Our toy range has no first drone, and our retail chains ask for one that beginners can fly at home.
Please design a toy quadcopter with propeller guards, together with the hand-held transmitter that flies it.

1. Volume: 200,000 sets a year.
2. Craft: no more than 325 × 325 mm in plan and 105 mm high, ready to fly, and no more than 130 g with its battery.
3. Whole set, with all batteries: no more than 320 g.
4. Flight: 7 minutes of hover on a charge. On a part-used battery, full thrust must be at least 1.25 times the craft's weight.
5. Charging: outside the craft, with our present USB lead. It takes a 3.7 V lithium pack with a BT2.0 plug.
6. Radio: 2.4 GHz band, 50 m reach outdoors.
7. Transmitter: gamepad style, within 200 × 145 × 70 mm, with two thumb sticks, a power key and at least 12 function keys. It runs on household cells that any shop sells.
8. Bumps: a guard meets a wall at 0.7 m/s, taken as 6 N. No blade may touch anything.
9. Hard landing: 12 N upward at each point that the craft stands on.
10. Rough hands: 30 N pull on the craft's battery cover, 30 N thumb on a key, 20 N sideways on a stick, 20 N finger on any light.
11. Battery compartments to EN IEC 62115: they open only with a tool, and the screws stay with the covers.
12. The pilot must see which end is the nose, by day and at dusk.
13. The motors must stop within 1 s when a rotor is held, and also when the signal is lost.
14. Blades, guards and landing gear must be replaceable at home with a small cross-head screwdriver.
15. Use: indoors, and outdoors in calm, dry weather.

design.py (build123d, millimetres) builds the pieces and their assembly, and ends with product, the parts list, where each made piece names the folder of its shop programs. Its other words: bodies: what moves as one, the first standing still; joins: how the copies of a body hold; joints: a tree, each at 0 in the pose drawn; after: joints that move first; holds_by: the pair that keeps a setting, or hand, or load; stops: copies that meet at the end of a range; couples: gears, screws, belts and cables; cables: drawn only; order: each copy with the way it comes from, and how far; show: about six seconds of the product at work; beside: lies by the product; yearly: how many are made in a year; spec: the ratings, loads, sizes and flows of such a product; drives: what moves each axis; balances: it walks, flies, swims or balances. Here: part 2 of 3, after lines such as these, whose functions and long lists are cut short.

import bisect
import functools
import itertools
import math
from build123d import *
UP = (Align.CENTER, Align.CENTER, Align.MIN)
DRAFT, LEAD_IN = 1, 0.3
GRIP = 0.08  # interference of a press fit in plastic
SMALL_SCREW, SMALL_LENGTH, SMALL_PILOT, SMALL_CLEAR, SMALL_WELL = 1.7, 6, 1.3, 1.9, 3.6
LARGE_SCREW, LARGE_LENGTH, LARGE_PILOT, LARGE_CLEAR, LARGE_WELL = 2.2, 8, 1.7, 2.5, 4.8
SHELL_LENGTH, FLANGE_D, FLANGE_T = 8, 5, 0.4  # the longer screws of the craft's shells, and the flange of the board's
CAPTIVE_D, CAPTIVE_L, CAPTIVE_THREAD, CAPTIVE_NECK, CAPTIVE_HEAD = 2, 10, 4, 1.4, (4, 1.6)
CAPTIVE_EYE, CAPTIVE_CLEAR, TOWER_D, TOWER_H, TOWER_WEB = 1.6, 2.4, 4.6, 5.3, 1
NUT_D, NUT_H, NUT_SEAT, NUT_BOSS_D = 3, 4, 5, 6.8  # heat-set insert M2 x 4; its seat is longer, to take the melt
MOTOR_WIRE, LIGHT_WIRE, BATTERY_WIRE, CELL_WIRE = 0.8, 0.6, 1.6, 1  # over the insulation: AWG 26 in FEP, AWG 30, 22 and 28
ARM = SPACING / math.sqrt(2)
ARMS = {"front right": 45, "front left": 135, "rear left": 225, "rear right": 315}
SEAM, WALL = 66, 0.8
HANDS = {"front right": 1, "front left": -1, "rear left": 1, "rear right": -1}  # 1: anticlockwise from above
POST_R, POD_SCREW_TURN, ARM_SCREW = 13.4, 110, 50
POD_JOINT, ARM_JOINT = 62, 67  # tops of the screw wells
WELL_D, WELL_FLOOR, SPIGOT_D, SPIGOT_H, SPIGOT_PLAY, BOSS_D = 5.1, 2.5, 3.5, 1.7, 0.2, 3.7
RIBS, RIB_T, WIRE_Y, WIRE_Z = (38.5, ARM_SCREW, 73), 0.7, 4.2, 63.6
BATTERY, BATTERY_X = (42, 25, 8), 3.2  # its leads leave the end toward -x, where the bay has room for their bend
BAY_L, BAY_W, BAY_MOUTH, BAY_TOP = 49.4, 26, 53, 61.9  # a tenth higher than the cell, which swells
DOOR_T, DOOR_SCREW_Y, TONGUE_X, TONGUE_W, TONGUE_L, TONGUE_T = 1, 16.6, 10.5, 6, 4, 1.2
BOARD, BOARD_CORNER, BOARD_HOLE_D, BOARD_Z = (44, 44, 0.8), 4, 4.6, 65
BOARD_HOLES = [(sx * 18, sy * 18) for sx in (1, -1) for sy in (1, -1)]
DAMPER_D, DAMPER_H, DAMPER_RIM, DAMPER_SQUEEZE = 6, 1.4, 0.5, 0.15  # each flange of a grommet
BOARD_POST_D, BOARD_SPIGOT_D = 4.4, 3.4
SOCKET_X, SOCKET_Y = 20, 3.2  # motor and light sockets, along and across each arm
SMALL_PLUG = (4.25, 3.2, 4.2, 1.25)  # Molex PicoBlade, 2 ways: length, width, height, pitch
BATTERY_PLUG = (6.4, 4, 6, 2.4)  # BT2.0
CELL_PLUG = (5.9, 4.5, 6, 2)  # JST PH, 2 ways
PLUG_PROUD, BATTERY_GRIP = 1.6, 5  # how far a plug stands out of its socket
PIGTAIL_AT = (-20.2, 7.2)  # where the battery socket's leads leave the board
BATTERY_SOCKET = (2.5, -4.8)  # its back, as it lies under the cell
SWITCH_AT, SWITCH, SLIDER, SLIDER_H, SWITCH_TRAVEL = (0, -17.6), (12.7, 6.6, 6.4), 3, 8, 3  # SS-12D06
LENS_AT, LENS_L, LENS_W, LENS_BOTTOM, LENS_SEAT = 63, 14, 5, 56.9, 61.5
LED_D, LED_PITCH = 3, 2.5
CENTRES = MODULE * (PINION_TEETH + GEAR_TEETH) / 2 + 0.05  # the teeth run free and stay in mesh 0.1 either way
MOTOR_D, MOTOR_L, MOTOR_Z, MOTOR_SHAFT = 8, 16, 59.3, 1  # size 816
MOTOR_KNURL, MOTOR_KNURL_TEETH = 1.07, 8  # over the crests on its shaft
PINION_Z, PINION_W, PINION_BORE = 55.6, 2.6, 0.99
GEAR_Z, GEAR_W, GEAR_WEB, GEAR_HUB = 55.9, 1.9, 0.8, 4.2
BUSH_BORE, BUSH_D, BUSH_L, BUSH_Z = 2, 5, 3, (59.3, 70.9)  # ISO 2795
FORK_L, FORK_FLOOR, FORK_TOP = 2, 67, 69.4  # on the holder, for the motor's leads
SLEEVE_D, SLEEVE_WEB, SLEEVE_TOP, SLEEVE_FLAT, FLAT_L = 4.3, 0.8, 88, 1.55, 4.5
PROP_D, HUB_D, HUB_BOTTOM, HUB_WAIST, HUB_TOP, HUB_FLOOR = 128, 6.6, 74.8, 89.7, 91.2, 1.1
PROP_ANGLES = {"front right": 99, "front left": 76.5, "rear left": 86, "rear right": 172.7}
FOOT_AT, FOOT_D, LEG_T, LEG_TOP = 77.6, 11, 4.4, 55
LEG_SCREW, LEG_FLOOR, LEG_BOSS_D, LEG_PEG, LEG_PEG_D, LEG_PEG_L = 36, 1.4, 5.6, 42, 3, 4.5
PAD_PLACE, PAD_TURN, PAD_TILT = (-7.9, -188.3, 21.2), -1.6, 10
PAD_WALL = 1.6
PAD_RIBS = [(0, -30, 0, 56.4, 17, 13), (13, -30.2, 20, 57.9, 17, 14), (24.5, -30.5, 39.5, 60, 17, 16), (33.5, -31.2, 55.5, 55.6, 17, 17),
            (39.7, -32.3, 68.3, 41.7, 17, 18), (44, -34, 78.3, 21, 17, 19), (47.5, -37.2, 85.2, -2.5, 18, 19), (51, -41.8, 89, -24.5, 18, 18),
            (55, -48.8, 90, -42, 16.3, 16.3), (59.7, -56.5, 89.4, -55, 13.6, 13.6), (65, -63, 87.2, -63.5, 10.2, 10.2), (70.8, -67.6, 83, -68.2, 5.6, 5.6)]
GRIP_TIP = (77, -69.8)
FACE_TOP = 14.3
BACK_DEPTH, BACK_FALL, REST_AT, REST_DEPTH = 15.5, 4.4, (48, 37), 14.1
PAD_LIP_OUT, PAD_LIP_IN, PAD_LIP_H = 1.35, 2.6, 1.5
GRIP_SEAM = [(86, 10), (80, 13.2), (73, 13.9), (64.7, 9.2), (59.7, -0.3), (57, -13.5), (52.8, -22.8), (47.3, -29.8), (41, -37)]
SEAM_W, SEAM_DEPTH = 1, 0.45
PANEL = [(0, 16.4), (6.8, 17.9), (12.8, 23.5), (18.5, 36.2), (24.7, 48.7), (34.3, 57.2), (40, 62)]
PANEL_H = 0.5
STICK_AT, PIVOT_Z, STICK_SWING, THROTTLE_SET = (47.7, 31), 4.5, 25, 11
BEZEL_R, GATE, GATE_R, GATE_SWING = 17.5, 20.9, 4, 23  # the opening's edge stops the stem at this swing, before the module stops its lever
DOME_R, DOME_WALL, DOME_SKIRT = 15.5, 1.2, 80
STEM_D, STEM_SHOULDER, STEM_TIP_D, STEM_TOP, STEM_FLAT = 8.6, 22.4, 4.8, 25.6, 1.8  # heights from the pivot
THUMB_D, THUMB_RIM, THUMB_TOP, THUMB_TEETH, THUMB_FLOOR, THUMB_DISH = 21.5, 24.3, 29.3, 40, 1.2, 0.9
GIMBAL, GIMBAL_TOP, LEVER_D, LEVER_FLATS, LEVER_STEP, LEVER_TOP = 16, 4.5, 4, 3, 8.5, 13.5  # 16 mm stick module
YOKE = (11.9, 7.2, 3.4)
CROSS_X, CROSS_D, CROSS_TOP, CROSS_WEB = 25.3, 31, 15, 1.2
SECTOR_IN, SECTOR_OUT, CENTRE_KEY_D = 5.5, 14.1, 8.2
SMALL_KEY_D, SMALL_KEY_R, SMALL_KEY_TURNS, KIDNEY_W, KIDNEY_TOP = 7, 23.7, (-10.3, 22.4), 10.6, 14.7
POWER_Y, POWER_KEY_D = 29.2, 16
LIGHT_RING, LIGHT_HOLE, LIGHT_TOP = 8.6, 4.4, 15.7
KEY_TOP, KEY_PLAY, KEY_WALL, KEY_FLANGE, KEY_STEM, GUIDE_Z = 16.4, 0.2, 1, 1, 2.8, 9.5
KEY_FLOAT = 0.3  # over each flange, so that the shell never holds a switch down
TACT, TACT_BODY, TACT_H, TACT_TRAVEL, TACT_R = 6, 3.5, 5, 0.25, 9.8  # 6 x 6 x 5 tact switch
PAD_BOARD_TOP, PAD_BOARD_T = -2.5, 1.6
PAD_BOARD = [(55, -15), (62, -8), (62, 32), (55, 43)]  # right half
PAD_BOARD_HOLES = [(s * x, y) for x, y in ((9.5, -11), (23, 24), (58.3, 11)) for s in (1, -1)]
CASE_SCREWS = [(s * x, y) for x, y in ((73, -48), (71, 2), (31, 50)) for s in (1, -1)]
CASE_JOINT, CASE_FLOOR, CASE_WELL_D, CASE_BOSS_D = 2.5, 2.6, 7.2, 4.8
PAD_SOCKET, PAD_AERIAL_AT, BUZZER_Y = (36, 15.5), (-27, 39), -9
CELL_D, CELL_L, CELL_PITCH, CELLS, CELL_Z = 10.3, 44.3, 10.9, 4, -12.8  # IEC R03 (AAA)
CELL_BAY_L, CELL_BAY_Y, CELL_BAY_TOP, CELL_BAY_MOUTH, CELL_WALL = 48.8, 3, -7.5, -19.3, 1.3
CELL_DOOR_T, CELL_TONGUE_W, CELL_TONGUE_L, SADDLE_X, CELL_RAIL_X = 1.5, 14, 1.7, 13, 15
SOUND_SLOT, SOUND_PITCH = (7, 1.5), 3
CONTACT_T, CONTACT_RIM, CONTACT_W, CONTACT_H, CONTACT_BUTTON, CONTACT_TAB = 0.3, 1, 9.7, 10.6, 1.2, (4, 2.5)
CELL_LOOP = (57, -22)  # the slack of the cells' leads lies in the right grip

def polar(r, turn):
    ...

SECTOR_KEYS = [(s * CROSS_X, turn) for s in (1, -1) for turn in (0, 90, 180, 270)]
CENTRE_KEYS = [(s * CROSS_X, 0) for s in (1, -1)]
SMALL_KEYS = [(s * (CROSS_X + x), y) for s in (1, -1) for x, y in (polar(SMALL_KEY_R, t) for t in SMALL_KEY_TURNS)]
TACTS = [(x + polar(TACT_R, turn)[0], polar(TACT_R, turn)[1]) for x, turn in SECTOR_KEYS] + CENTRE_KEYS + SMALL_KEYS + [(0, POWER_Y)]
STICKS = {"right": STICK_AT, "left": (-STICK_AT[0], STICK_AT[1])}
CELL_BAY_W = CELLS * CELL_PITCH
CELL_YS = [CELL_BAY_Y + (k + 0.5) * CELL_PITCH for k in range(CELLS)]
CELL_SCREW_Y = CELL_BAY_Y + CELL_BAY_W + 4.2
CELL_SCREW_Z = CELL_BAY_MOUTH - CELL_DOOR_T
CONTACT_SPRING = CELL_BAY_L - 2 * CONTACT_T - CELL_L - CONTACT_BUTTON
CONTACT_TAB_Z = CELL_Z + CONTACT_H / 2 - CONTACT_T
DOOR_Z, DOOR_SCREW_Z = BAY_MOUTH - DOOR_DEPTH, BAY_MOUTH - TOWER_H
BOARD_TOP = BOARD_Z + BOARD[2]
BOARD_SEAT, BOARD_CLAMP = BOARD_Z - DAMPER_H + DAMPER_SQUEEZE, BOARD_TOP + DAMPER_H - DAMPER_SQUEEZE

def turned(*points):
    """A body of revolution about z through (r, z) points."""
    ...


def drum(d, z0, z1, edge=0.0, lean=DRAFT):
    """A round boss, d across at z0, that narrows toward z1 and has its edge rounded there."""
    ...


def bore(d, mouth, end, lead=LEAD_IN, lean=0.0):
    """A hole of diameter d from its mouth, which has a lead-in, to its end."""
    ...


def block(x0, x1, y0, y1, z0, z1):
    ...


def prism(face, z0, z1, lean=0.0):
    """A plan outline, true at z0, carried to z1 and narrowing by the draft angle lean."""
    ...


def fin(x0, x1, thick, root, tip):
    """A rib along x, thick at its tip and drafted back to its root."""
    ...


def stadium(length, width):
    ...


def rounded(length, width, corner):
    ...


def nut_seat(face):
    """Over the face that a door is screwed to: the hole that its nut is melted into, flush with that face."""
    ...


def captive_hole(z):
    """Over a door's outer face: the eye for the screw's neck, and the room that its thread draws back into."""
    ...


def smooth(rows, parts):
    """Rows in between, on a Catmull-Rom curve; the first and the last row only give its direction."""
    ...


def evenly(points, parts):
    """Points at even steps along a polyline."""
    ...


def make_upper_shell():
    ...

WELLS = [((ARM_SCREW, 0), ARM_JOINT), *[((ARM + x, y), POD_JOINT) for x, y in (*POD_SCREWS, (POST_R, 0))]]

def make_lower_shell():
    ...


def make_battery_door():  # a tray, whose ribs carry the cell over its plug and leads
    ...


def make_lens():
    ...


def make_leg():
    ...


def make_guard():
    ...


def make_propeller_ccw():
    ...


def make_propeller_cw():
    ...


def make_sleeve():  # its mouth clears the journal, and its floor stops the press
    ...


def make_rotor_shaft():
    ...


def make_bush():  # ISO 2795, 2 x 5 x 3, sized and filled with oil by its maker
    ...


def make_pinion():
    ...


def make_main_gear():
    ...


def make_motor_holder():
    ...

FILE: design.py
def make_motor_can():  # coreless motor, size 816: can, end cap and inner magnet, with the front face at z = 0
    r, shaft = MOTOR_D / 2, MOTOR_SHAFT / 2 + 0.02
    with BuildPart() as can:
        add(turned((shaft, 0), (r - 0.3, 0), (r, 0.3), (r, MOTOR_L), (0, MOTOR_L), (0, MOTOR_L - 1), (r - 0.5, MOTOR_L - 1), (r - 0.5, 1),
                   (r - 1.4, 1), (r - 1.4, MOTOR_L - 3.6), (shaft, MOTOR_L - 3.6)))
    return can.part


def make_motor_rotor():  # its knurled shaft, commutator disc and cup winding
    r, shaft, tip = MOTOR_D / 2, MOTOR_SHAFT / 2, PINION_Z - MOTOR_Z
    with BuildPart() as rotor:
        add(turned((0, tip), (shaft - 0.1, tip), (shaft, tip + 0.1), (shaft, MOTOR_L - 3.5), (r - 1.15, MOTOR_L - 3.5), (r - 1.15, 1.5), (r - 0.75, 1.5),
                   (r - 0.75, MOTOR_L - 2.5), (shaft, MOTOR_L - 2.5), (shaft, MOTOR_L - 1.1), (0, MOTOR_L - 1.1)))
        with BuildSketch(Plane.XY.offset(tip + 0.2)):
            with PolarLocations(MOTOR_KNURL / 2 - 0.1, MOTOR_KNURL_TEETH):
                RegularPolygon(0.1, 4)
        extrude(amount=PINION_W - 0.4)
    return rotor.part


# ---------------------------------------------------------------- the craft's electrics
def make_flight_board():
    with BuildPart() as board:
        with BuildSketch():
            RectangleRounded(*BOARD[:2], BOARD_CORNER)
            with Locations(*BOARD_HOLES):
                Circle(BOARD_HOLE_D / 2, mode=Mode.SUBTRACT)
        extrude(amount=BOARD[2])
    return board.part


def make_damper():  # a grommet of 30 Shore A with conical flanges, the board's underside at z = 0
    """The board rings on four of them near 280 Hz, between the blades' and the motors' frequencies; the sensor's own low-pass filter takes out the rotors'."""
    half = [(BOARD_SPIGOT_D / 2, -DAMPER_H), (BOARD_POST_D / 2, -DAMPER_H), (DAMPER_D / 2, -DAMPER_RIM), (DAMPER_D / 2, 0), (BOARD_HOLE_D / 2, 0)]
    with BuildPart() as damper:
        with BuildSketch(Plane.XZ):
            with BuildLine():
                Polyline(*half, *[(r, BOARD[2] - z) for r, z in half[::-1]], close=True)
            make_face()
        revolve(axis=Axis.Z)
    return damper.part


def make_battery():  # 802540 pouch with its protection circuit
    with BuildPart() as battery:
        Box(*BATTERY, align=UP)
        fillet(battery.edges().filter_by(Axis.X), 0.6)
    return battery.part


def plug_body(size, grip=0.0):
    length, width, height = size[0] - 0.9 + grip, size[1] - 0.9 + grip, size[2]
    return [block(-length / 2, length / 2, -width / 2, width / 2, 1, height),
            block(-0.4, 0.4, 0, size[1] / 2, height / 2, height)]  # the key


def make_socket(size):
    with BuildPart() as socket:
        Box(*size[:3], align=UP)
        add(plug_body(size), mode=Mode.SUBTRACT)
    return socket.part


def make_plug(size, proud=PLUG_PROUD):
    with BuildPart() as plug:
        add(plug_body(size, GRIP / 2))
        with Locations((0, 0, size[2])):
            Box(size[0], size[1] - 0.9, proud, align=UP)
    return plug.part


def make_switch():  # slide switch SS-12D06, standing on its board at z = 0
    with BuildPart() as switch:
        Box(*SWITCH, align=UP)
        with Locations((0, 0, 2)):
            Box(SLIDER + 3 + SWITCH_TRAVEL, SLIDER + 1.7, SWITCH[2] - 2.5, align=UP, mode=Mode.SUBTRACT)
            Box(SLIDER + SWITCH_TRAVEL + 0.2, SLIDER + 0.1, SWITCH[2], align=UP, mode=Mode.SUBTRACT)
    return switch.part


def make_slider():
    with BuildPart() as slider:
        with Locations((0, 0, 2.05)):
            Box(SLIDER + 3, SLIDER + 1.6, SWITCH[2] - 2.6, align=UP)
            Box(SLIDER, SLIDER, SWITCH[2] + SLIDER_H - 2.05, align=UP)
    return slider.part


def make_led(legs=4.0):  # LED 3, its flange on z = 0
    with BuildPart() as led:
        Cylinder(1.9, 1, align=UP)
        add(drum(LED_D, 0, 5.16, 1.45, 0))
        with GridLocations(LED_PITCH, 0, 2, 1):
            Box(0.5, 0.5, legs, align=(Align.CENTER, Align.CENTER, Align.MAX))
    return led.part


def pan_screw(d, shank, head, high):
    """A pan head with a cross recess, on a shank through (r, z) points."""
    with BuildPart() as screw:
        add(turned(*shank, (head, 0.58 * high), (0.68 * head, high), (0, high)))
        with Locations((0, 0, high)):
            Box(d, 0.22 * d, high, mode=Mode.SUBTRACT)
            Box(0.22 * d, d, high, mode=Mode.SUBTRACT)
    return screw.part


def make_screw(d, length, flanged=False):  # tapping screw
    head = 0.95 * d
    seat = [(FLANGE_D / 2, 0), (FLANGE_D / 2, FLANGE_T), (head, FLANGE_T)] if flanged else [(head, 0)]
    return pan_screw(d, [(0, -length), (0.09 * d, -length), (d / 2, 0.8 * d - length), (d / 2, 0), *seat], head, 0.83 * d)


def make_captive_screw():
    r, neck, head, thread_end = CAPTIVE_D / 2, CAPTIVE_NECK / 2, CAPTIVE_HEAD[0] / 2, CAPTIVE_THREAD - CAPTIVE_L
    shank = [(0, -CAPTIVE_L), (r - 0.25, -CAPTIVE_L), (r, 0.25 - CAPTIVE_L), (r, thread_end), (neck, thread_end), (neck, 0), (head, 0)]
    return pan_screw(CAPTIVE_D, shank, head, CAPTIVE_HEAD[1])


def make_nut():  # INSERT M2x4, its knurl drawn at the size of its hole
    with BuildPart() as nut:
        Cylinder(NUT_D / 2, NUT_H, align=(Align.CENTER, Align.CENTER, Align.MAX))
        Hole(CAPTIVE_D / 2)
    return nut.part


# ---------------------------------------------------------------- the transmitter's skin
def face_height(x, y):
    grips = 3 * math.exp(-((abs(x) - 74) / 15) ** 2 - ((y + 38) / 42) ** 2)
    return FACE_TOP - 2.6 * (x / 75) ** 2 - 0.8 * ((y - 12) / 45) ** 2 + grips


def back_height(x, y):
    rests = REST_DEPTH * math.exp(-((abs(x) - REST_AT[0]) / 15) ** 2 - ((y - REST_AT[1]) / 24) ** 2)
    return BACK_DEPTH - BACK_FALL * (x / 75) ** 2 + rests


def pad_ribs(wall):
    """Lines across the transmitter from one grip tip to the other: near end, far end, the two roundings as parts of the line."""
    flip = lambda r: (-r[0], r[1], -r[2], *r[3:])
    last = PAD_RIBS[-1]
    right = [*PAD_RIBS[1:], (*GRIP_TIP, *GRIP_TIP, 0, 0), (*last[2:4], *last[:2], -last[4], -last[5])]
    rows, ribs = smooth([*map(flip, right[::-1]), PAD_RIBS[0], *right], 3), []
    for before, row, after in zip(rows, rows[1:], rows[2:]):
        near, far = Vector(row[:2]), Vector(row[2:4])
        span = (far - near).length
        near += (Vector(after[:2]) - Vector(before[:2])).normalized().cross(Vector(0, 0, -1)) * wall
        far += (Vector(after[2:4]) - Vector(before[2:4])).normalized().cross(Vector(0, 0, 1)) * wall
        parts = [(width - wall * min(1, span / 24)) / (far - near).length for width in row[4:]]
        ribs.append((near, far, *(min(p, 0.47) for p in parts), (1 - (1 - min(span / 36, 1)) ** 2.6) ** 0.9))
    return ribs


@functools.cache
def gamepad(side, wall=0.0):
    """The transmitter's body above (1) or below (-1) the seam; with wall, the room inside it."""
    turns = [math.radians(t) for t in range(-12, 91, 3)]
    quarter = [(0.93 * (1 - math.cos(t)) * (t > 0) + 0.07 * math.sin(t), math.sin(t)) for t in turns]
    sections = []
    for near, far, a, b, fullness in pad_ribs(wall):
        spots = [(a * d, h) for d, h in quarter] + [(a + (1 - a - b) * k / 20, 1) for k in range(1, 20)] + [(1 - b * d, h) for d, h in quarter[::-1]]
        line = []
        for s, h in spots:
            p = near + (far - near) * s
            line.append(Vector(p.X, p.Y, side * h * fullness * ((face_height if side > 0 else back_height)(p.X, p.Y) - wall)))
        sections.append(Wire([Edge.make_spline(evenly(line, 22), parameters=list(range(23))), Edge.make_line(line[-1], line[0])]))
    with BuildPart() as body:
        add(Solid.make_loft(sections))
        split(bisect_by=Plane.XY, keep=Keep.TOP if side > 0 else Keep.BOTTOM)
    return body.part


def pad_outline(inset, z0, z1):
    """The seam's outline round the transmitter, set in at z0 and narrowing toward z1."""
    rims = []
    for z in (z0, z1):
        ribs = pad_ribs(inset + abs(z - z0) * math.tan(math.radians(DRAFT)))
        near, far = ([rib[k] + Vector(0, 0, z) for rib in ribs[::1 - 2 * k]] for k in (0, 1))
        sides = [Edge.make_spline(points, parameters=list(range(len(ribs)))) for points in (near, far)]
        rims.append(Wire([sides[0], Edge.make_line(near[-1], far[0]), sides[1], Edge.make_line(far[-1], near[0])]))
    return Solid.make_loft(rims, ruled=True)


def both_sides(*shapes):
    return [*shapes, *(s.mirror(Plane.YZ) for s in shapes)]


def sector(grow=0.0):
    """The opening of one of a pad's four outer keys, about the pad's centre."""
    with BuildSketch() as plan:
        Circle(SECTOR_OUT + grow)
        Circle(SECTOR_IN - grow, mode=Mode.SUBTRACT)
        with Locations(((CROSS_WEB / 2 - grow) * math.sqrt(2), 0)):
            Polygon((0, 0), (20, -20), (20, 20), align=None, mode=Mode.INTERSECT)
        fillet(plan.vertices(), max(0.9 + grow, 0.3))
    return plan.sketch


def kidney(width):
    with BuildSketch() as plan:
        SlotArc(Edge.make_circle(SMALL_KEY_R, Plane((CROSS_X, 0, 0)), *SMALL_KEY_TURNS), width)
    return plan.sketch


def bezel(r):
    """The ball about a stick's pivot, cut off below the face."""
    with BuildPart() as ball:
        with BuildSketch(Plane.XZ):
            with BuildLine():
                rim = CenterArc((0, PIVOT_Z), r, 10, 60)
                Polyline(rim @ 1, (0, (rim @ 1).Y), (0, (rim @ 0).Y), rim @ 0)
            make_face()
        revolve(axis=Axis.Z)
    return Pos(STICK_AT) * ball.part


# ---------------------------------------------------------------- the transmitter's shells
def front_openings():
    """Key holes, which widen inward, and the pockets that core out the small keys' islands."""
    top, (x, y) = KEY_TOP + 1, polar(SMALL_KEY_R, sum(SMALL_KEY_TURNS) / 2)
    return [*both_sides(Pos(CROSS_X + x, y) * Rot(0, 0, sum(SMALL_KEY_TURNS) / 2) * prism(stadium(7, 3.4), GUIDE_Z, KIDNEY_TOP - PAD_WALL, DRAFT)),
            *[Pos(x, 0) * Rot(0, 0, turn) * prism(sector(), GUIDE_Z, top, DRAFT / 2) for x, turn in SECTOR_KEYS],
            *[Pos(at) * drum(d + 2 * KEY_PLAY, GUIDE_Z, top, lean=DRAFT / 2)
              for d, places in ((CENTRE_KEY_D, CENTRE_KEYS), (SMALL_KEY_D, SMALL_KEYS), (POWER_KEY_D, [(0, POWER_Y)])) for at in places],
            drum(LIGHT_HOLE, GUIDE_Z, top, lean=DRAFT / 2)]


def front_pilots():
    """Blind holes of the case and board screws."""
    return [Pos(at) * bore(LARGE_PILOT, mouth, skin_height(1, at, PAD_WALL) - 0.3, 0.2, DRAFT / 2)
            for mouth, places in ((CASE_JOINT - 1, CASE_SCREWS), (PAD_BOARD_TOP, PAD_BOARD_HOLES)) for at in places]


def skin_height(side, at, wall):
    """Where the transmitter's skin, or a layer inside it, lies over a point."""
    return max(side * p.Z for p, _ in gamepad(side, wall).find_intersection_points(Axis((*at, 0), (0, 0, side)))) * side


def make_front_shell():
    with BuildPart() as panel:  # the raised field round the power key
        with BuildSketch(Plane.XY.offset(4)):
            with BuildLine():
                edge = Spline([(-x, y) for x, y in PANEL[:0:-1]] + PANEL)
                Line(edge @ 1, edge @ 0)
            make_face()
        extrude(amount=KEY_TOP)
        add(Pos(0, -PANEL_H, PANEL_H) * gamepad(1), mode=Mode.INTERSECT)
    with BuildPart() as seam:  # the groove that sets each grip off
        line = Edge.make_spline(GRIP_SEAM)
        sides = [Edge.make_spline([line @ (k / 16) + (line % (k / 16)).cross(Vector(0, 0, s * SEAM_W / 2)) for k in range(17)]) for s in (1, -1)]
        add(prism(Face(Wire([*sides, *(Edge.make_line(sides[0] @ t, sides[1] @ t) for t in (0, 1))])), -1, KEY_TOP))
        add([gamepad(1, SEAM_DEPTH), block(0, 100, -50, 50, -2, 0)], mode=Mode.SUBTRACT)
    inside = pad_outline(PAD_LIP_IN, -PAD_LIP_H - 0.5, KEY_TOP)
    with BuildPart() as room:
        add(gamepad(1, PAD_WALL))
        add(inside, mode=Mode.INTERSECT)
    with BuildPart() as lip:
        add(pad_outline(PAD_LIP_OUT, 0, -PAD_LIP_H))
        add(inside, mode=Mode.SUBTRACT)
    with BuildPart() as shell:
        add(gamepad(1))
        add(panel.part)
        add(both_sides(seam.part), mode=Mode.SUBTRACT)
        add(both_sides(bezel(BEZEL_R)))
        add(room.part, mode=Mode.SUBTRACT)
        add(lip.part)
        with BuildPart() as island:
            add(prism(kidney(KIDNEY_W), GUIDE_Z, KIDNEY_TOP))
            fillet(island.edges().group_by(Axis.Z)[-1], 0.7)
            add(Pos(CROSS_X, 0) * drum(CROSS_D, GUIDE_Z, CROSS_TOP, 0.5, 0))
        add(both_sides(*island.solids()))
        add([drum(LIGHT_RING, GUIDE_Z + 2, LIGHT_TOP, 0.5), Pos(0, POWER_Y) * drum(POWER_KEY_D + 3.2, FACE_TOP - 1, GUIDE_Z)])
        add([Pos(at) * drum(CASE_BOSS_D + 0.2, skin_height(1, at, PAD_WALL / 2), CASE_JOINT - 1, 0.3) for at in CASE_SCREWS]
            + [Pos(at) * drum(CASE_BOSS_D + 0.2, skin_height(1, at, PAD_WALL / 2), PAD_BOARD_TOP, lean=DRAFT / 2) for at in PAD_BOARD_HOLES])
        add(both_sides(bezel(DOME_R + 0.4), Pos(STICK_AT) * prism(rounded(GATE, GATE, GATE_R), GUIDE_Z + 2, 2 * BEZEL_R)), mode=Mode.SUBTRACT)
        add(front_openings() + front_pilots(), mode=Mode.SUBTRACT)
    return shell.part


def cell_bay(grow=0.0):
    return Pos(0, CELL_BAY_Y + CELL_BAY_W / 2) * rounded(CELL_BAY_L + 2 * grow, CELL_BAY_W + 2 * grow, 0.3 + max(grow, 0))


CELL_KEEPER_Y = CELL_BAY_Y - CELL_WALL
CELL_BAY_FLARE = 0.1
CELL_NUT_FACE = CELL_SCREW_Z + TOWER_H


def rear_pockets():
    """What is open from below: the cell bay, the seat of its door's nut and the screw wells."""
    deep = BACK_DEPTH + REST_DEPTH
    return [prism(cell_bay(CELL_BAY_FLARE), CELL_BAY_MOUTH, CELL_BAY_TOP, DRAFT / 2),
            block(-CELL_TONGUE_W / 2 - 0.2, CELL_TONGUE_W / 2 + 0.2, CELL_KEEPER_Y - CELL_BAY_FLARE, CELL_BAY_Y + 1, CELL_BAY_MOUTH, CELL_BAY_MOUTH + 1.4),
            Pos(0, CELL_SCREW_Y) * nut_seat(CELL_NUT_FACE),
            *[Pos(at) * drum(LARGE_WELL + 2 * deep * math.tan(math.radians(DRAFT / 2)), -deep, CASE_JOINT - CASE_FLOOR, lean=DRAFT / 2) for at in CASE_SCREWS]]


def rear_recesses():
    """What is open from inside: the keeper of the door's tongue, and the hollow behind its nut."""
    y = CELL_KEEPER_Y - CELL_BAY_FLARE
    return [Rot(0, 0, 90) * fin(y - CELL_TONGUE_L - 0.3, y, CELL_TONGUE_W + 0.4, CELL_BAY_TOP, CELL_BAY_MOUTH),
            Pos(0, CELL_SCREW_Y) * drum(NUT_D + 1, CELL_NUT_FACE + 11, CELL_NUT_FACE + NUT_SEAT)]


def tab_slot(y):
    """A wired contact stands against the bay's roof; its tab passes this slot and is bent down on the end wall."""
    wall, tab = CELL_BAY_L / 2, CONTACT_TAB[1] / 2 + 0.15
    return block(wall - CONTACT_RIM, wall + CONTACT_TAB[0], y - tab, y + tab, CONTACT_TAB_Z, 0)


def make_rear_shell():
    deep, wall_y = BACK_DEPTH + REST_DEPTH, CELL_KEEPER_Y - CELL_BAY_FLARE
    with BuildPart() as wells:
        add([Pos(at) * drum(CASE_WELL_D + 2 * deep * math.tan(math.radians(DRAFT / 2)), -deep, CASE_JOINT, lean=DRAFT / 2) for at in CASE_SCREWS])
        add(gamepad(-1, PAD_WALL / 2).fuse(block(-95, 95, -75, 65, -0.5, CASE_JOINT + 1)), mode=Mode.INTERSECT)
    with BuildPart() as fittings:  # saddles for the cells, and the lugs that hold the contacts
        add([Pos(x, 0) * Rot(0, 0, 90) * fin(CELL_BAY_Y - 0.5, CELL_BAY_Y + CELL_BAY_W + 0.5, 1.1, CELL_BAY_TOP + 0.3, CELL_Z + 2.2) for x in (-SADDLE_X, SADDLE_X)])
        with Locations(*[Pos(0, y, CELL_Z) * Rot(0, 90, 0) for y in CELL_YS]):
            Cylinder(CELL_D / 2 + 0.25, CELL_L, mode=Mode.SUBTRACT)
        for end, gaps in ((1, (0, 1, 3, 4)), (-1, (0, 2, 4))):
            for y in (CELL_BAY_Y + k * CELL_PITCH for k in gaps):
                slot = CELL_BAY_L / 2 - CONTACT_RIM
                y0, y1 = max(y - 1.6, CELL_BAY_Y - 0.5), min(y + 1.6, CELL_BAY_Y + CELL_BAY_W + 0.5)
                add([block(end * (slot - 1), end * slot, y0, y1, CELL_BAY_TOP + 0.3, CELL_BAY_TOP - 3),
                     block(end * slot, end * (CELL_BAY_L / 2 + 0.5), y - 0.6, y + 0.6, CELL_BAY_TOP + 0.3, CELL_BAY_TOP - 3)])
    with BuildPart() as shell:
        add(gamepad(-1))
        add(gamepad(-1, PAD_WALL), mode=Mode.SUBTRACT)
        add(pad_outline(PAD_LIP_OUT - 0.17, 1, -PAD_LIP_H - 0.2), mode=Mode.SUBTRACT)
        add(wells.part)
        add(prism(cell_bay(CELL_WALL + CELL_BAY_FLARE), CELL_BAY_MOUTH, CELL_BAY_TOP + 1.2, DRAFT / 2))
        half = CELL_TONGUE_W / 2 + 1.4
        keeper = Pos(0, wall_y - CELL_TONGUE_L / 2 - 0.8) * rounded(2 * half + 0.2, CELL_TONGUE_L + 1.6, 0.3)
        add([prism(keeper, 0.8 - BACK_DEPTH, CELL_BAY_MOUTH - CELL_DOOR_T, DRAFT), Rot(0, 0, 90) * fin(wall_y - 0.2, wall_y + 0.5, 2 * half - 0.1, 0.7 - BACK_DEPTH, CELL_BAY_MOUTH)])
        add([Pos(0, CELL_SCREW_Y) * drum(NUT_BOSS_D + 0.2, CELL_NUT_FACE + 8, z) for z in (CELL_NUT_FACE, CELL_NUT_FACE + 8.8)])
        add(rear_pockets() + rear_recesses(), mode=Mode.SUBTRACT)
        add(fittings.part)
        add([Pos(at) * turned((0, CASE_JOINT), (CASE_BOSS_D / 2 + 0.25, CASE_JOINT), (CASE_BOSS_D / 2 + 0.05, CASE_JOINT - 1), (LARGE_CLEAR / 2, CASE_JOINT - 1),
                              (LARGE_CLEAR / 2, -1), (0, -1)) for at in CASE_SCREWS], mode=Mode.SUBTRACT)
        add([tab_slot(CELL_YS[0]), tab_slot(CELL_YS[-1])]
            + [Pos(k * SOUND_PITCH, BUZZER_Y) * Rot(0, 0, 90) * prism(stadium(*SOUND_SLOT), -deep, CELL_BAY_TOP) for k in (-1, 0, 1)], mode=Mode.SUBTRACT)  # for the buzzer's sound
    return shell.part


def make_cell_door():
    with BuildPart() as door:
        with BuildSketch(Plane.XY.offset(CELL_BAY_MOUTH - CELL_DOOR_T)):
            add(cell_bay(CELL_WALL - 0.1))
            with Locations((0, CELL_SCREW_Y - 2)):
                SlotCenterToCenter(4, 6.4, rotation=90)
        extrude(amount=CELL_DOOR_T)
        add(Pos(0, CELL_SCREW_Y) * drum(TOWER_D + 0.2, CELL_BAY_MOUTH, CELL_NUT_FACE))
        add(Pos(0, CELL_SCREW_Y) * captive_hole(CELL_SCREW_Z), mode=Mode.SUBTRACT)
        with BuildSketch(Plane.XY.offset(CELL_BAY_MOUTH)):  # the tongue, and two rails under the cells
            with Locations((0, CELL_KEEPER_Y - CELL_TONGUE_L)):
                Rectangle(CELL_TONGUE_W, 6, align=(Align.CENTER, Align.MIN))
            with Locations((0, CELL_BAY_Y + CELL_BAY_W / 2)):
                with GridLocations(2 * CELL_RAIL_X, 0, 2, 1):
                    Rectangle(1.3, CELL_BAY_W - 6)
        extrude(amount=1.2)
        chamfer(door.edges().filter_by(Axis.X).group_by(Axis.Y)[0], LEAD_IN)
    return door.part


# ---------------------------------------------------------------- the transmitter's controls
KEY_FOOT = GUIDE_Z - KEY_FLOAT - KEY_FLANGE
TACT_TOP = PAD_BOARD_TOP + TACT_H


def round_key(d, edge, top=KEY_TOP):
    """A hollow key with the flange that keeps it in and the stem that stands on its switch."""
    with BuildPart() as key:
        add(drum(d, KEY_FOOT, top, edge, DRAFT / 2))
        add(drum(d + 1.7, KEY_FOOT, KEY_FOOT + KEY_FLANGE, lean=0))
        add(drum(d - 2 * KEY_WALL, KEY_FOOT, top - 1.3, max(edge - KEY_WALL, 0.2), DRAFT / 2), mode=Mode.SUBTRACT)
        add(drum(min(KEY_STEM, d - 4.5), top - 1, TACT_TOP, 0.2, DRAFT / 2))
    return key.part


def make_centre_key():
    return round_key(CENTRE_KEY_D, 1.2)


def make_small_key():
    return round_key(SMALL_KEY_D, 1.5, KEY_TOP + 0.3)


def make_power_key():
    with BuildPart() as key:
        add(round_key(POWER_KEY_D, 0.6))
        with Locations((0, 0, KEY_TOP + 0.9)):  # the ring sunk into its flat top
            Torus(POWER_KEY_D / 2 - 2.4, 1.2, mode=Mode.SUBTRACT)
    return key.part


def make_sector_key():
    with BuildPart() as key:
        add(prism(sector(-KEY_PLAY), KEY_FOOT, KEY_TOP, DRAFT / 2))
        fillet(key.edges().group_by(Axis.Z)[-1], 0.5)
        with BuildSketch(Plane.XY.offset(KEY_FOOT)):
            Circle(SECTOR_OUT + 0.9)
            Circle(SECTOR_OUT - 0.6, mode=Mode.SUBTRACT)
            Polygon((0, 0), (20, -13), (20, 13), align=None, mode=Mode.INTERSECT)
        extrude(amount=KEY_FLANGE)
        add(prism(sector(-KEY_PLAY - KEY_WALL), KEY_FOOT, KEY_TOP - 1.3, DRAFT / 2), mode=Mode.SUBTRACT)
        add(Pos(TACT_R, 0) * drum(KEY_STEM, KEY_TOP - 1, TACT_TOP, 0.2, DRAFT / 2))
    return key.part


def lever_end(play, z0, z1):
    """The lever's round end with its two flats."""
    with BuildPart() as end:
        add(drum(LEVER_D + 2 * play, z0, z1, 0 if play else LEAD_IN, 0))
        add(block(-3, 3, -LEVER_FLATS / 2 - play, LEVER_FLATS / 2 + play, z0, z1), mode=Mode.INTERSECT)
    return end.part


def stem_tip(play, z0):
    """The stem's tip, with the flat that keeps the cap from turning."""
    with BuildPart() as tip:
        add(drum(STEM_TIP_D + 2 * play, z0, STEM_TOP, 0 if play else LEAD_IN, DRAFT / 2))
        add(block(-4, 4, STEM_FLAT + play, 4, STEM_TOP - 2.4 + play, STEM_TOP + 1), mode=Mode.SUBTRACT)
    return tip.part


def make_stick_dome():
    skirt = 90 - DOME_SKIRT
    with BuildPart() as dome:
        with BuildSketch(Plane.XZ) as half:
            with BuildLine():
                low = polar(DOME_R, skirt)[1]
                inner_r, hub = DOME_R - DOME_WALL, LEVER_D / 2 + 1.4
                neck, root = (STEM_D / 2, math.sqrt(DOME_R ** 2 - STEM_D ** 2 / 4)), (hub + 0.1, math.sqrt(inner_r ** 2 - (hub + 0.1) ** 2))
                lip = (math.sqrt(inner_r ** 2 - low ** 2), low)
                RadiusArc(neck, polar(DOME_R, skirt), DOME_R)
                Line(polar(DOME_R, skirt), lip)
                RadiusArc(root, lip, inner_r)
                Polyline(root, (hub, LEVER_STEP), (0, LEVER_STEP), (0, STEM_SHOULDER), (STEM_D / 2 - 0.6, STEM_SHOULDER), neck)
            make_face()
            fillet(half.vertices().sort_by_distance((*neck, 0))[0], 1.5)
        revolve(axis=Axis.Z)
        add(stem_tip(0, STEM_SHOULDER))
        add([lever_end(-GRIP / 3, LEVER_STEP, LEVER_TOP + 0.3), drum(LEVER_FLATS - 0.2, LEVER_TOP, STEM_SHOULDER - 2, lean=DRAFT / 2),
             bore(SMALL_PILOT, STEM_TOP, STEM_SHOULDER - 3, 0.15)], mode=Mode.SUBTRACT)
    return dome.part


def make_stick_cap():
    r, hub = THUMB_D / 2, STEM_D / 2 - 0.6
    with BuildPart() as cap:
        with BuildSketch(Plane.XZ):
            with BuildLine():
                Polyline((r - 1.4, THUMB_RIM), (r, THUMB_RIM), (r - 0.1, THUMB_RIM + 1.4))
                ThreePointArc((r - 0.1, THUMB_RIM + 1.4), (r - 1.1, THUMB_TOP - 1.5), (r - 3.2, THUMB_TOP - 0.5))
                Line((r - 3.2, THUMB_TOP - 0.5), (r - 4.4, THUMB_TOP - 0.3))
                ThreePointArc((r - 4.4, THUMB_TOP - 0.3), (hub, THUMB_TOP - THUMB_DISH + 0.22), (0, THUMB_TOP - THUMB_DISH))  # the dish for the thumb
                Polyline((0, THUMB_TOP - THUMB_DISH), (0, STEM_SHOULDER + 0.1), (hub, STEM_SHOULDER + 0.1), (hub + 0.1, THUMB_TOP - 2.1), (r - 3.4, THUMB_TOP - 2), (r - 1.6, THUMB_RIM + 1.4), (r - 1.4, THUMB_RIM))
            make_face()
        revolve(axis=Axis.Z)
        with BuildPart(mode=Mode.PRIVATE) as groove:  # between the teeth of its rim
            with BuildSketch(Plane.XZ):
                with BuildLine():
                    Polyline((r - 0.45, THUMB_RIM - 1), (r - 0.5, THUMB_RIM + 1.4), (r - 1.4, THUMB_TOP - 1.8), (r - 3.9, THUMB_TOP - 0.3), (r - 3.9, THUMB_TOP + 1), (r + 1, THUMB_TOP + 1), (r + 1, THUMB_RIM - 1), close=True)
                make_face()
            extrude(amount=0.25, both=True)
            draft(groove.faces().filter_by(Axis.Y), Plane.XY.offset(THUMB_RIM), -2 * DRAFT)
        with PolarLocations(0, THUMB_TEETH, 180 / THUMB_TEETH):
            add(groove.part, mode=Mode.SUBTRACT)
        add([stem_tip(0.05, STEM_SHOULDER), drum(SMALL_CLEAR, STEM_TOP - 1, THUMB_TOP, lean=0), drum(4.3, THUMB_TOP + 1, STEM_TOP + THUMB_FLOOR)], mode=Mode.SUBTRACT)
    return cap.part


GIMBAL_FOOT = PAD_BOARD_TOP - PIVOT_Z

SWING_COS, SWING_SIN = polar(1, STICK_SWING)


def make_gimbal_case():  # stick module with its two potentiometers, about its pivot
    window = (2 * GIMBAL_TOP * SWING_SIN + LEVER_D) / SWING_COS + 0.6
    floor = -(YOKE[1] * SWING_SIN + YOKE[2] * SWING_COS) / 2  # it stops the yoke
    with BuildPart() as case:
        add(block(-GIMBAL / 2, GIMBAL / 2, -GIMBAL / 2, GIMBAL / 2, GIMBAL_FOOT, GIMBAL_TOP))
        add([block(GIMBAL / 2, GIMBAL / 2 + 3, -4.7, 4.7, GIMBAL_FOOT, GIMBAL_TOP - 0.5), block(-4.7, 4.7, GIMBAL / 2, GIMBAL / 2 + 3, GIMBAL_FOOT, GIMBAL_TOP - 0.5)])
        add([block(-6, 6, -6.5, 6.5, floor, GIMBAL_TOP - 0.4), block(-window / 2, window / 2, -window / 2, window / 2, 0, GIMBAL_TOP)], mode=Mode.SUBTRACT)
        Cylinder(1.25, GIMBAL - 0.8, rotation=(0, 90, 0), mode=Mode.SUBTRACT)
    return case.part


def make_gimbal_yoke():
    with BuildPart() as yoke:
        Box(*YOKE)
        Cylinder(1.2, GIMBAL - 1, rotation=(0, 90, 0))
        Box((YOKE[2] * SWING_SIN + LEVER_D) / SWING_COS, LEVER_D + 0.1, 4, mode=Mode.SUBTRACT)  # its ends stop the lever
        Cylinder(0.85, 8, rotation=(90, 0, 0), mode=Mode.SUBTRACT)
    return yoke.part


def make_gimbal_lever():
    with BuildPart() as lever:
        add(drum(LEVER_D, -2, LEVER_STEP, lean=0))
        add(lever_end(0, LEVER_STEP, LEVER_TOP))
        Cylinder(0.8, 7, rotation=(90, 0, 0))
    return lever.part


def make_tact():  # 6 x 6 tact switch, standing on its board at z = 0
    with BuildPart() as tact:
        Box(TACT, TACT, TACT_BODY, align=UP)
        add([drum(4.6, 1.5 - TACT_TRAVEL, TACT_BODY - 0.4, lean=0), drum(3.6, 2, TACT_BODY, lean=0)], mode=Mode.SUBTRACT)
    return tact.part


def make_tact_plunger():
    with BuildPart() as plunger:
        add([drum(4.5, 1.5, TACT_BODY - 0.4, lean=0), drum(3.5, 2, TACT_H, 0.2, 0)])
    return plunger.part


def make_pad_board():
    with BuildPart() as board:
        with BuildSketch():
            Polygon(*PAD_BOARD, *[(-x, y) for x, y in PAD_BOARD[::-1]], align=None)
            with Locations(*PAD_BOARD_HOLES):
                Circle(LARGE_CLEAR / 2, mode=Mode.SUBTRACT)
        extrude(amount=PAD_BOARD_T)
    return board.part


def make_light():  # LED 3 on a spacer, standing on its board at z = 0
    top = LIGHT_TOP - 1 - PAD_BOARD_TOP
    with BuildPart() as light:
        Cylinder(2, top - 4.2, align=UP)
        add(drum(LED_D, top - 4.2, top, 1.45, 0))
    return light.part


def make_cell():  # CELL AAA
    r = CELL_D / 2
    with BuildPart() as cell:
        add(turned((0, 0), (r - 0.4, 0), (r, 0.5), (r, CELL_L - 1.7), (r - 0.4, CELL_L - 1.2), (1.85, CELL_L - 1.2), (1.85, CELL_L), (0, CELL_L)))
    return cell.part


def make_contact(poles):
    """Plate with rolled edges for AAA cells, its back on x = 0: a button for each "+", a conical spring for each "-"; a single one has a solder tab, bent back after fitting."""
    half = ((len(poles) - 1) * CELL_PITCH + CONTACT_W) / 2
    with BuildPart() as contact:
        add(block(0, CONTACT_T, -half, half, -CONTACT_H / 2, CONTACT_H / 2))
        add([block(0, CONTACT_RIM + GRIP / 2, s * half, s * (half - 0.8), -CONTACT_H / 2, CONTACT_H / 2) for s in (1, -1)])
        for k, pole in enumerate(poles):
            form = turned((0, 0), (2.6, 0), (2, CONTACT_BUTTON), (0, CONTACT_BUTTON)) if pole == "+" else \
                turned((2.9, 0), (3.4, 0), (2, CONTACT_SPRING), (1.5, CONTACT_SPRING))
            add(Pos(CONTACT_T, (k - (len(poles) - 1) / 2) * CELL_PITCH) * Rot(0, 90, 0) * form)
        if len(poles) == 1:
            add(block(-CONTACT_TAB[0], CONTACT_T, -CONTACT_TAB[1] / 2, CONTACT_TAB[1] / 2, CONTACT_H / 2 - CONTACT_T, CONTACT_H / 2))
    return contact.part


# ---------------------------------------------------------------- places
NUMBERS = dict(zip(ARMS, itertools.count(1)))
ARM_AT = {name: Rot(0, 0, turn) for name, turn in ARMS.items()}
POD_AT = {name: at * Pos(ARM, 0) for name, at in ARM_AT.items()}
MOTOR_AT = {name: at * Pos(-CENTRES, 0) for name, at in POD_AT.items()}
PROP_AT = {name: Pos(at.position) * Rot(0, 0, PROP_ANGLES[name]) for name, at in POD_AT.items()}
FLIP = Rot(180, 0, 0)
PLUG_Z = DOOR_Z + DOOR_T + BATTERY_PLUG[1] / 2
PLUG_AT = Pos(*BATTERY_SOCKET, PLUG_Z) * Rot(0, -90, 0) * Rot(0, 0, -90)
LED_Z = LENS_SEAT + WALL + 1
PAD = Pos(PAD_PLACE) * Rot(0, 0, PAD_TURN) * Rot(PAD_TILT, 0, 0)
PIVOT_AT = {name: PAD * Pos(*at, PIVOT_Z) for name, at in STICKS.items()}
STICK_POSE = {"right": PIVOT_AT["right"], "left": PIVOT_AT["left"] * Rot(-THROTTLE_SET, 0, 0)}
PAD_BOARD_Z = PAD_BOARD_TOP - PAD_BOARD_T
CELL_END = CELL_BAY_L / 2 - CONTACT_T - CONTACT_SPRING

if __name__ == "__main__":
    small, large = make_screw(SMALL_SCREW, SMALL_LENGTH), make_screw(LARGE_SCREW, LARGE_LENGTH)
    long, flanged, captive, nut = make_screw(SMALL_SCREW, SHELL_LENGTH), make_screw(SMALL_SCREW, SMALL_LENGTH, True), make_captive_screw(), make_nut()
    guard, leg, lens, led, holder, bush = make_guard(), make_leg(), make_lens(), make_led(), make_motor_holder(), make_bush()
    can, rotor, pinion, gear, shaft, sleeve = make_motor_can(), make_motor_rotor(), make_pinion(), make_main_gear(), make_rotor_shaft(), make_sleeve()
    ccw, cw, damper = make_propeller_ccw(), make_propeller_cw(), make_damper()
    lead_socket, lead_plug = make_socket(SMALL_PLUG), make_plug(SMALL_PLUG)
    sector_key, centre_key, small_key, tact, plunger = make_sector_key(), make_centre_key(), make_small_key(), make_tact(), make_tact_plunger()
    case, yoke, lever, dome, cap = make_gimbal_case(), make_gimbal_yoke(), make_gimbal_lever(), make_stick_dome(), make_stick_cap()
    cell, link = make_cell(), make_contact("+-")
    sockets = {s: [at * Pos(SOCKET_X, s * SOCKET_Y, BOARD_TOP) * Rot(0, 0, 90) for at in ARM_AT.values()] for s in (1, -1)}
    lights = [at * Pos(LENS_AT, 0, LED_Z) * Rot(0, 0, 90) * FLIP for at in ARM_AT.values()]
    motors = {hand: [at * Pos(0, 0, MOTOR_Z) for name, at in MOTOR_AT.items() if HANDS[name] == hand] for hand in (1, -1)}
    assembly = Compound(children=[
        Location() * make_lower_shell(),  # Lower shell-1
        Location() * make_upper_shell(),  # Upper shell-1
        *[at * Pos(*well, top - WELL_FLOOR) * FLIP * long for at in ARM_AT.values() for well, top in WELLS[:3]],  # Shell screw
        *[at * guard for at in POD_AT.values()],  # Guard
        *[at * Pos(POST_R, 0, POD_JOINT - WELL_FLOOR) * FLIP * small for at in POD_AT.values()],  # Guard screw
        *[at * leg for at in ARM_AT.values()],  # Leg
        *[at * Pos(LEG_SCREW, 0, LEG_TOP - LEG_FLOOR) * FLIP * small for at in ARM_AT.values()],  # Leg screw
        *[at * Pos(LENS_AT, 0) * lens for at in ARM_AT.values()],  # Lens
        *[at * led for at in lights[:2]],  # Red LED
        *[at * led for at in lights[2:]],  # Green LED
        *[at * holder for at in POD_AT.values()],  # Motor holder
        *[at * Pos(0, 0, z) * bush for z in BUSH_Z for at in POD_AT.values()],  # Bush
        *[at * can for at in motors[1]],  # Motor can
        *[at * rotor for at in motors[1]],  # Motor rotor
        *[at * can for at in motors[-1]],  # Clockwise motor can
        *[at * rotor for at in motors[-1]],  # Clockwise motor rotor
        *[at * Pos(0, 0, PINION_Z) * Rot(0, 0, 180) * pinion for at in MOTOR_AT.values()],  # Pinion
        *[at * Pos(0, 0, GEAR_Z) * gear for at in POD_AT.values()],  # Main gear
        *[at * shaft for at in POD_AT.values()],  # Rotor shaft
        *[at * sleeve for at in PROP_AT.values()],  # Propeller sleeve
        PROP_AT["front right"] * ccw,  # Red propeller CCW-1
        PROP_AT["front left"] * cw,  # Red propeller CW-1
        PROP_AT["rear left"] * ccw,  # White propeller CCW-1
        PROP_AT["rear right"] * cw,  # White propeller CW-1
        *[at * Pos(0, 0, SLEEVE_TOP + HUB_FLOOR) * small for at in PROP_AT.values()],  # Propeller screw
        *[Pos(*at, BOARD_Z) * damper for at in BOARD_HOLES],  # Damper
        Pos(0, 0, BOARD_Z) * make_flight_board(),  # Flight board-1
        *[Pos(*at, BOARD_CLAMP) * flanged for at in BOARD_HOLES],  # Board screw
        *[at * lead_socket for at in sockets[-1] + sockets[1]],  # Lead socket
        *[at * lead_plug for at in sockets[-1] + sockets[1]],  # Lead plug
        PLUG_AT * make_socket(BATTERY_PLUG),  # Battery socket-1
        PLUG_AT * make_plug(BATTERY_PLUG, BATTERY_GRIP),  # Battery plug-1
        Pos(*SWITCH_AT, BOARD_Z) * FLIP * make_switch(),  # Slide switch-1
        Pos(*SWITCH_AT, BOARD_Z) * Pos(SWITCH_TRAVEL / 2, 0) * FLIP * make_slider(),  # Switch slider-1
        Pos(BATTERY_X, 0, BAY_MOUTH) * make_battery(),  # Battery-1
        Location() * make_battery_door(),  # Battery door-1
        Pos(0, DOOR_SCREW_Y, DOOR_SCREW_Z) * FLIP * captive,  # Door screw-1
        Pos(0, DOOR_SCREW_Y, BAY_MOUTH) * FLIP * nut,  # Door nut-1
        PAD * make_rear_shell(),  # Rear shell-1
        PAD * make_front_shell(),  # Front shell-1
        *[PAD * Pos(*at, CASE_JOINT - CASE_FLOOR) * FLIP * large for at in CASE_SCREWS],  # Case screw
        PAD * Pos(0, 0, PAD_BOARD_Z) * make_pad_board(),  # Transmitter board-1
        *[PAD * Pos(*at, PAD_BOARD_Z) * FLIP * large for at in PAD_BOARD_HOLES],  # Transmitter board screw
        *[PAD * Pos(x, 0) * Rot(0, 0, turn) * sector_key for x, turn in SECTOR_KEYS],  # Sector key
        *[PAD * Pos(at) * centre_key for at in CENTRE_KEYS],  # Centre key
        *[PAD * Pos(at) * small_key for at in SMALL_KEYS],  # Small key
        PAD * Pos(0, POWER_Y) * make_power_key(),  # Power key-1
        *[PAD * Pos(*at, PAD_BOARD_TOP) * tact for at in TACTS],  # Tact switch
        *[PAD * Pos(*at, PAD_BOARD_TOP) * plunger for at in TACTS],  # Tact plunger
        PAD * Pos(0, 0, PAD_BOARD_TOP) * make_light(),  # Indicator LED-1
        PIVOT_AT["right"] * Rot(0, 0, 180) * case,  # Stick module-1
        STICK_POSE["right"] * yoke,  # Stick yoke-1
        STICK_POSE["right"] * lever,  # Stick lever-1
        PIVOT_AT["left"] * case,  # Throttle module-1
        STICK_POSE["left"] * yoke,  # Throttle yoke-1
        STICK_POSE["left"] * lever,  # Throttle lever-1
        *[at * dome for at in STICK_POSE.values()],  # Stick dome
        *[at * cap for at in STICK_POSE.values()],  # Stick cap
        *[at * Pos(0, 0, STEM_TOP + THUMB_FLOOR) * small for at in STICK_POSE.values()],  # Cap screw
        PAD * Pos(*PAD_SOCKET, PAD_BOARD_Z) * FLIP * make_socket(CELL_PLUG),  # Cell socket-1
        PAD * Pos(*PAD_SOCKET, PAD_BOARD_Z) * FLIP * make_plug(CELL_PLUG),  # Cell plug-1
        *[PAD * Pos(-CELL_BAY_L / 2, y + CELL_PITCH / 2, CELL_Z) * link for y in CELL_YS[::2]],  # Link contact
        PAD * Pos(CELL_BAY_L / 2, CELL_YS[1] + CELL_PITCH / 2, CELL_Z) * Rot(0, 180, 0) * link,  # Link contact-3
        PAD * Pos(CELL_BAY_L / 2, CELL_YS[-1], CELL_Z) * Rot(0, 0, 180) * make_contact("+"),  # Plus contact-1
        PAD * Pos(CELL_BAY_L / 2, CELL_YS[0], CELL_Z) * Rot(0, 0, 180) * make_contact("-"),  # Minus contact-1
        *[PAD * Pos(-s * CELL_END, y, CELL_Z) * Rot(0, s * 90, 0) * cell for s, y in zip((-1, 1, -1, 1), CELL_YS)],  # Cell
        PAD * make_cell_door(),  # Cell door-1
        PAD * Pos(0, CELL_SCREW_Y, CELL_SCREW_Z) * FLIP * captive,  # Cell door screw-1
        PAD * Pos(0, CELL_SCREW_Y, CELL_NUT_FACE) * FLIP * nut,  # Door nut-2
    ])


# ---------------------------------------------------------------- the product
def point(place, x=0.0, y=0.0, z=0.0):
    return [round(v, 4) for v in (place * Pos(x, y, z)).position]


def way(place, x, y, z):
    return [round(v, 6) for v in ((place * Pos(x, y, z)).position - place.position).normalized()]


def copies(piece, count):
    return [f"{piece}-{k + 1}" for k in range(count)]


def moulded(folder, material, finish):
    return {"folder": folder, "material": material, "finish": finish}


def unit(name, finish, material, grams, **more):
    return {"bought": name, "finish": finish, "material": material, "grams": grams, **more}


def put(names, direction=None, travel=None, place=Location()):
    step = {"put": [names] if isinstance(names, str) else list(names)}
    return {**step, "from": way(place, *direction), "travel": travel} if direction else step


def cable(d, colour, place, *stations):
    return {"d": d, "finish": f"{colour} plastic", "through": [["frame", point(place, *at), way(place, *heading)] for at, heading in stations]}


ABOVE, BELOW, INWARD, OUTWARD = (0, 0, 1), (0, 0, -1), (-1, 0, 0), (1, 0, 0)
RED, WHITE, BLACK, ORANGE = "#e60d0d plastic", "#f4f3ef plastic", "#1c1d1f plastic", "#ff9410 plastic"
PROPELLERS = dict(zip(ARMS, ("Red propeller CCW-1", "Red propeller CW-1", "White propeller CCW-1", "White propeller CW-1")))
LIGHTS = copies("Red LED", 2) + copies("Green LED", 2)
KEYS = dict(zip([f"{side} pad {part}" for side in STICKS for part in ("right", "up", "left", "down")] + [f"{side} pad centre" for side in STICKS]
                + [f"{side} {part} key" for side in STICKS for part in ("lower", "upper")] + ["power key"],
                copies("Sector key", 8) + copies("Centre key", 2) + copies("Small key", 4) + ["Power key-1"]))
STICK_AXES = {"right": ("pitch", "roll"), "left": ("throttle", "yaw")}
LINKS, WIRED_CONTACTS = copies("Link contact", 3), ["Plus contact-1", "Minus contact-1"]
CANS, ARMATURES = ({n: f"{'Motor' if HANDS[name] > 0 else 'Clockwise motor'} {part}-{(n + 1) // 2}" for name, n in NUMBERS.items()} for part in ("can", "rotor"))
GIMBALS = {side: [f"{kind} {part}-1" for part in ("module", "yoke", "lever")] for side, kind in zip(STICKS, ("Stick", "Throttle"))}
# Seen on its shaft, which points down, a motor turns the way that its propeller does seen from above
MOTOR_CCW, MOTOR_CW = (f"coreless DC motor 816 {hand}, 3.7 V, 1.5 A, 50000 rpm, knurled 1 mm shaft, {leads} leads" for hand, leads in (("CCW", "white and black"), ("CW", "red and blue")))
STICK_MODULE = "two-axis stick module 16 mm, 2 x 10k, with centring springs on both axes"
THROTTLE_MODULE = "two-axis throttle stick module 16 mm, 2 x 10k, with friction on the yoke and a centring spring on the lever"
TACT_SWITCH = "tact switch 6 x 6 x 5, 1.6 N, with return spring"
SLIDE_SWITCH = "slide switch SS-12D06 with detent, 6 A"


def arm_lead(side, k, wire):
    """A lead's way from the screw well in the arm, through the ribs' notches and over the board's corner, down into its plug."""
    y, plug_y, plug_top = side * WIRE_Y + k * wire / 2, side * SOCKET_Y + k * SMALL_PLUG[3] / 2, BOARD_TOP + SMALL_PLUG[2] + PLUG_PROUD
    return [((ARM_SCREW, y, WIRE_Z), INWARD), ((RIBS[0], y, WIRE_Z), INWARD), ((SOCKET_X + 10.5, y, BOARD_TOP + 3), (-1, 0, 1)),
            ((SOCKET_X + 2.6, plug_y, plug_top + 2.6), INWARD), ((SOCKET_X, plug_y, plug_top), BELOW)]


def motor_lead(k):
    """Over the motor's end, down its side inside the cap, and out through the holder's fork."""
    x, y, top, bend = ARM - CENTRES - (MOTOR_D + MOTOR_WIRE) / 2, k * MOTOR_WIRE / 2, MOTOR_Z + MOTOR_L, 3 * MOTOR_WIRE
    out = FORK_FLOOR + MOTOR_WIRE
    return [((x + 2 * bend, y, top), ABOVE), ((x + bend, y, top + bend), INWARD), ((x, y, top), BELOW), ((x, y, out + bend), BELOW),
            ((x - bend, y, out), INWARD), ((LENS_AT - 1, y - WIRE_Y, WIRE_Z + 1.9), (-1, 0, -0.2)), *arm_lead(-1, k, MOTOR_WIRE)]


def light_lead(k):
    return [((LENS_AT, k * LED_PITCH / 2, LED_Z + 4), ABOVE), ((LENS_AT - 2.6, k * LED_PITCH / 2, LED_Z + 6.6), INWARD),
            ((LENS_AT - 8, WIRE_Y - 1.4 + k * 0.7, WIRE_Z + 3.4), (-1, 0.5, -1)), *arm_lead(1, k, LIGHT_WIRE)]


def battery_lead(k):
    """From the cell's end, round and back under it, into its plug."""
    x, y, bend = BATTERY_X - BATTERY[0] / 2, BATTERY_SOCKET[1] - k * BATTERY_PLUG[3] / 2, 3 * BATTERY_WIRE
    return [((x, y, PLUG_Z + 2 * bend), INWARD), ((x - bend, y, PLUG_Z + bend), BELOW), ((x, y, PLUG_Z), OUTWARD),
            ((BATTERY_SOCKET[0] - BATTERY_PLUG[2] - BATTERY_GRIP, y, PLUG_Z), OUTWARD)]


def pigtail(k):
    """From the board down past the cell's end, along under it, and round into the socket: 60 long, so that the plug is pulled outside the craft."""
    x, y, bend = PIGTAIL_AT[0], PIGTAIL_AT[1] + k * BATTERY_PLUG[3] / 2, 3 * BATTERY_WIRE
    back, turn = BATTERY_SOCKET[0], (PIGTAIL_AT[1] - BATTERY_SOCKET[1] + k * BATTERY_PLUG[3]) / 2
    return [((x, y, BOARD_Z), BELOW), ((x, y, PLUG_Z + bend), BELOW), ((x + bend, y, PLUG_Z), OUTWARD), ((back, y, PLUG_Z), OUTWARD),
            ((back + turn, y - turn, PLUG_Z), (0, -1, 0)), ((back, y - 2 * turn, PLUG_Z), INWARD)]


def cell_lead(k):
    """From under a contact's tab, in a loop down the grip and back to the plug: 120 long at least, so that the shells can lie side by side."""
    x, y, z, bend = CELL_BAY_L / 2 + CONTACT_TAB[0] - 1, CELL_YS[-1 if k > 0 else 0], CONTACT_TAB_Z - CELL_WIRE / 2, 3.5
    plug_x, mouth = PAD_SOCKET[0] + k * CELL_PLUG[3] / 2, PAD_BOARD_Z - CELL_PLUG[2] - PLUG_PROUD
    (loop_x, loop_y), turn = CELL_LOOP, 5 - k * CELL_WIRE * 0.6
    return [((x, y, z), OUTWARD), ((x + 12, y, z), OUTWARD), ((loop_x + turn, y - 20, z), (0, -1, 0)), ((loop_x + turn, loop_y, z), (0, -1, 0)),
            ((loop_x, loop_y - turn, z), INWARD), ((loop_x - turn, loop_y, z), (0, 1, 0)), ((plug_x, PAD_SOCKET[1] - 14, mouth - 0.5), (0, 1, -0.2)),
            ((plug_x, PAD_SOCKET[1] - bend, mouth - bend + 0.3), (0, 1, 0)), ((plug_x, PAD_SOCKET[1], mouth + 0.3), ABOVE)]


def drive_steps(n):
    """One rotor drive, built aside."""
    return [{"group": f"motor {n}", "steps": [put([CANS[n], ARMATURES[n]]), put(f"Pinion-{n}", BELOW, 6)]},
            {"group": f"spindle {n}", "steps": [put(f"Main gear-{n}"), put(f"Rotor shaft-{n}", BELOW, 32)]},
            {"group": f"drive {n}", "steps": [put(f"Motor holder-{n}"), put(f"Bush-{n}", BELOW, 6), put(f"Bush-{n + 4}", ABOVE, 6), put(f"@motor {n}", ABOVE, 22),
                                              put(f"@spindle {n}", BELOW, 30), put(f"Propeller sleeve-{n}", ABOVE, 12)]}]


CRAFT_ORDER = [
    *[step for n in NUMBERS.values() for step in drive_steps(n)],
    {"group": "flight electronics", "steps": [put("Flight board-1"), put(copies("Lead socket", 8), ABOVE, 6), put(["Slide switch-1", "Switch slider-1"], BELOW, 6),
                                              put(copies("Damper", 4), ABOVE, 6)]},
    {"group": "battery connector", "steps": [put("Battery socket-1"), put("Battery plug-1", INWARD, 8)]},
    put("Lower shell-1"), put("Door nut-1", BELOW, 10), put(copies("Lens", 4), ABOVE, 15), put(LIGHTS, ABOVE, 15),
    put("@flight electronics", ABOVE, 20), put(copies("Board screw", 4), ABOVE, 12),
    *[put(f"@drive {n}", ABOVE, 20) for n in NUMBERS.values()], put(copies("Lead plug", 8), ABOVE, 10),
    put("Upper shell-1", ABOVE, 30), put(copies("Shell screw", 12), BELOW, 22),
    put(copies("Guard", 4), ABOVE, 32), put(copies("Guard screw", 4), BELOW, 16),
    put(PROPELLERS.values(), ABOVE, 20), put(copies("Propeller screw", 4), ABOVE, 12),
    put("Battery-1", BELOW, 14), put("@battery connector", BELOW, 14),
    {"put": ["Battery door-1"], "path": [[0, TONGUE_L + 0.2, 0], [0, 0, -10]]}, put("Door screw-1", BELOW, 12),
    put(copies("Leg", 4), BELOW, 10), put(copies("Leg screw", 4), BELOW, 16)]
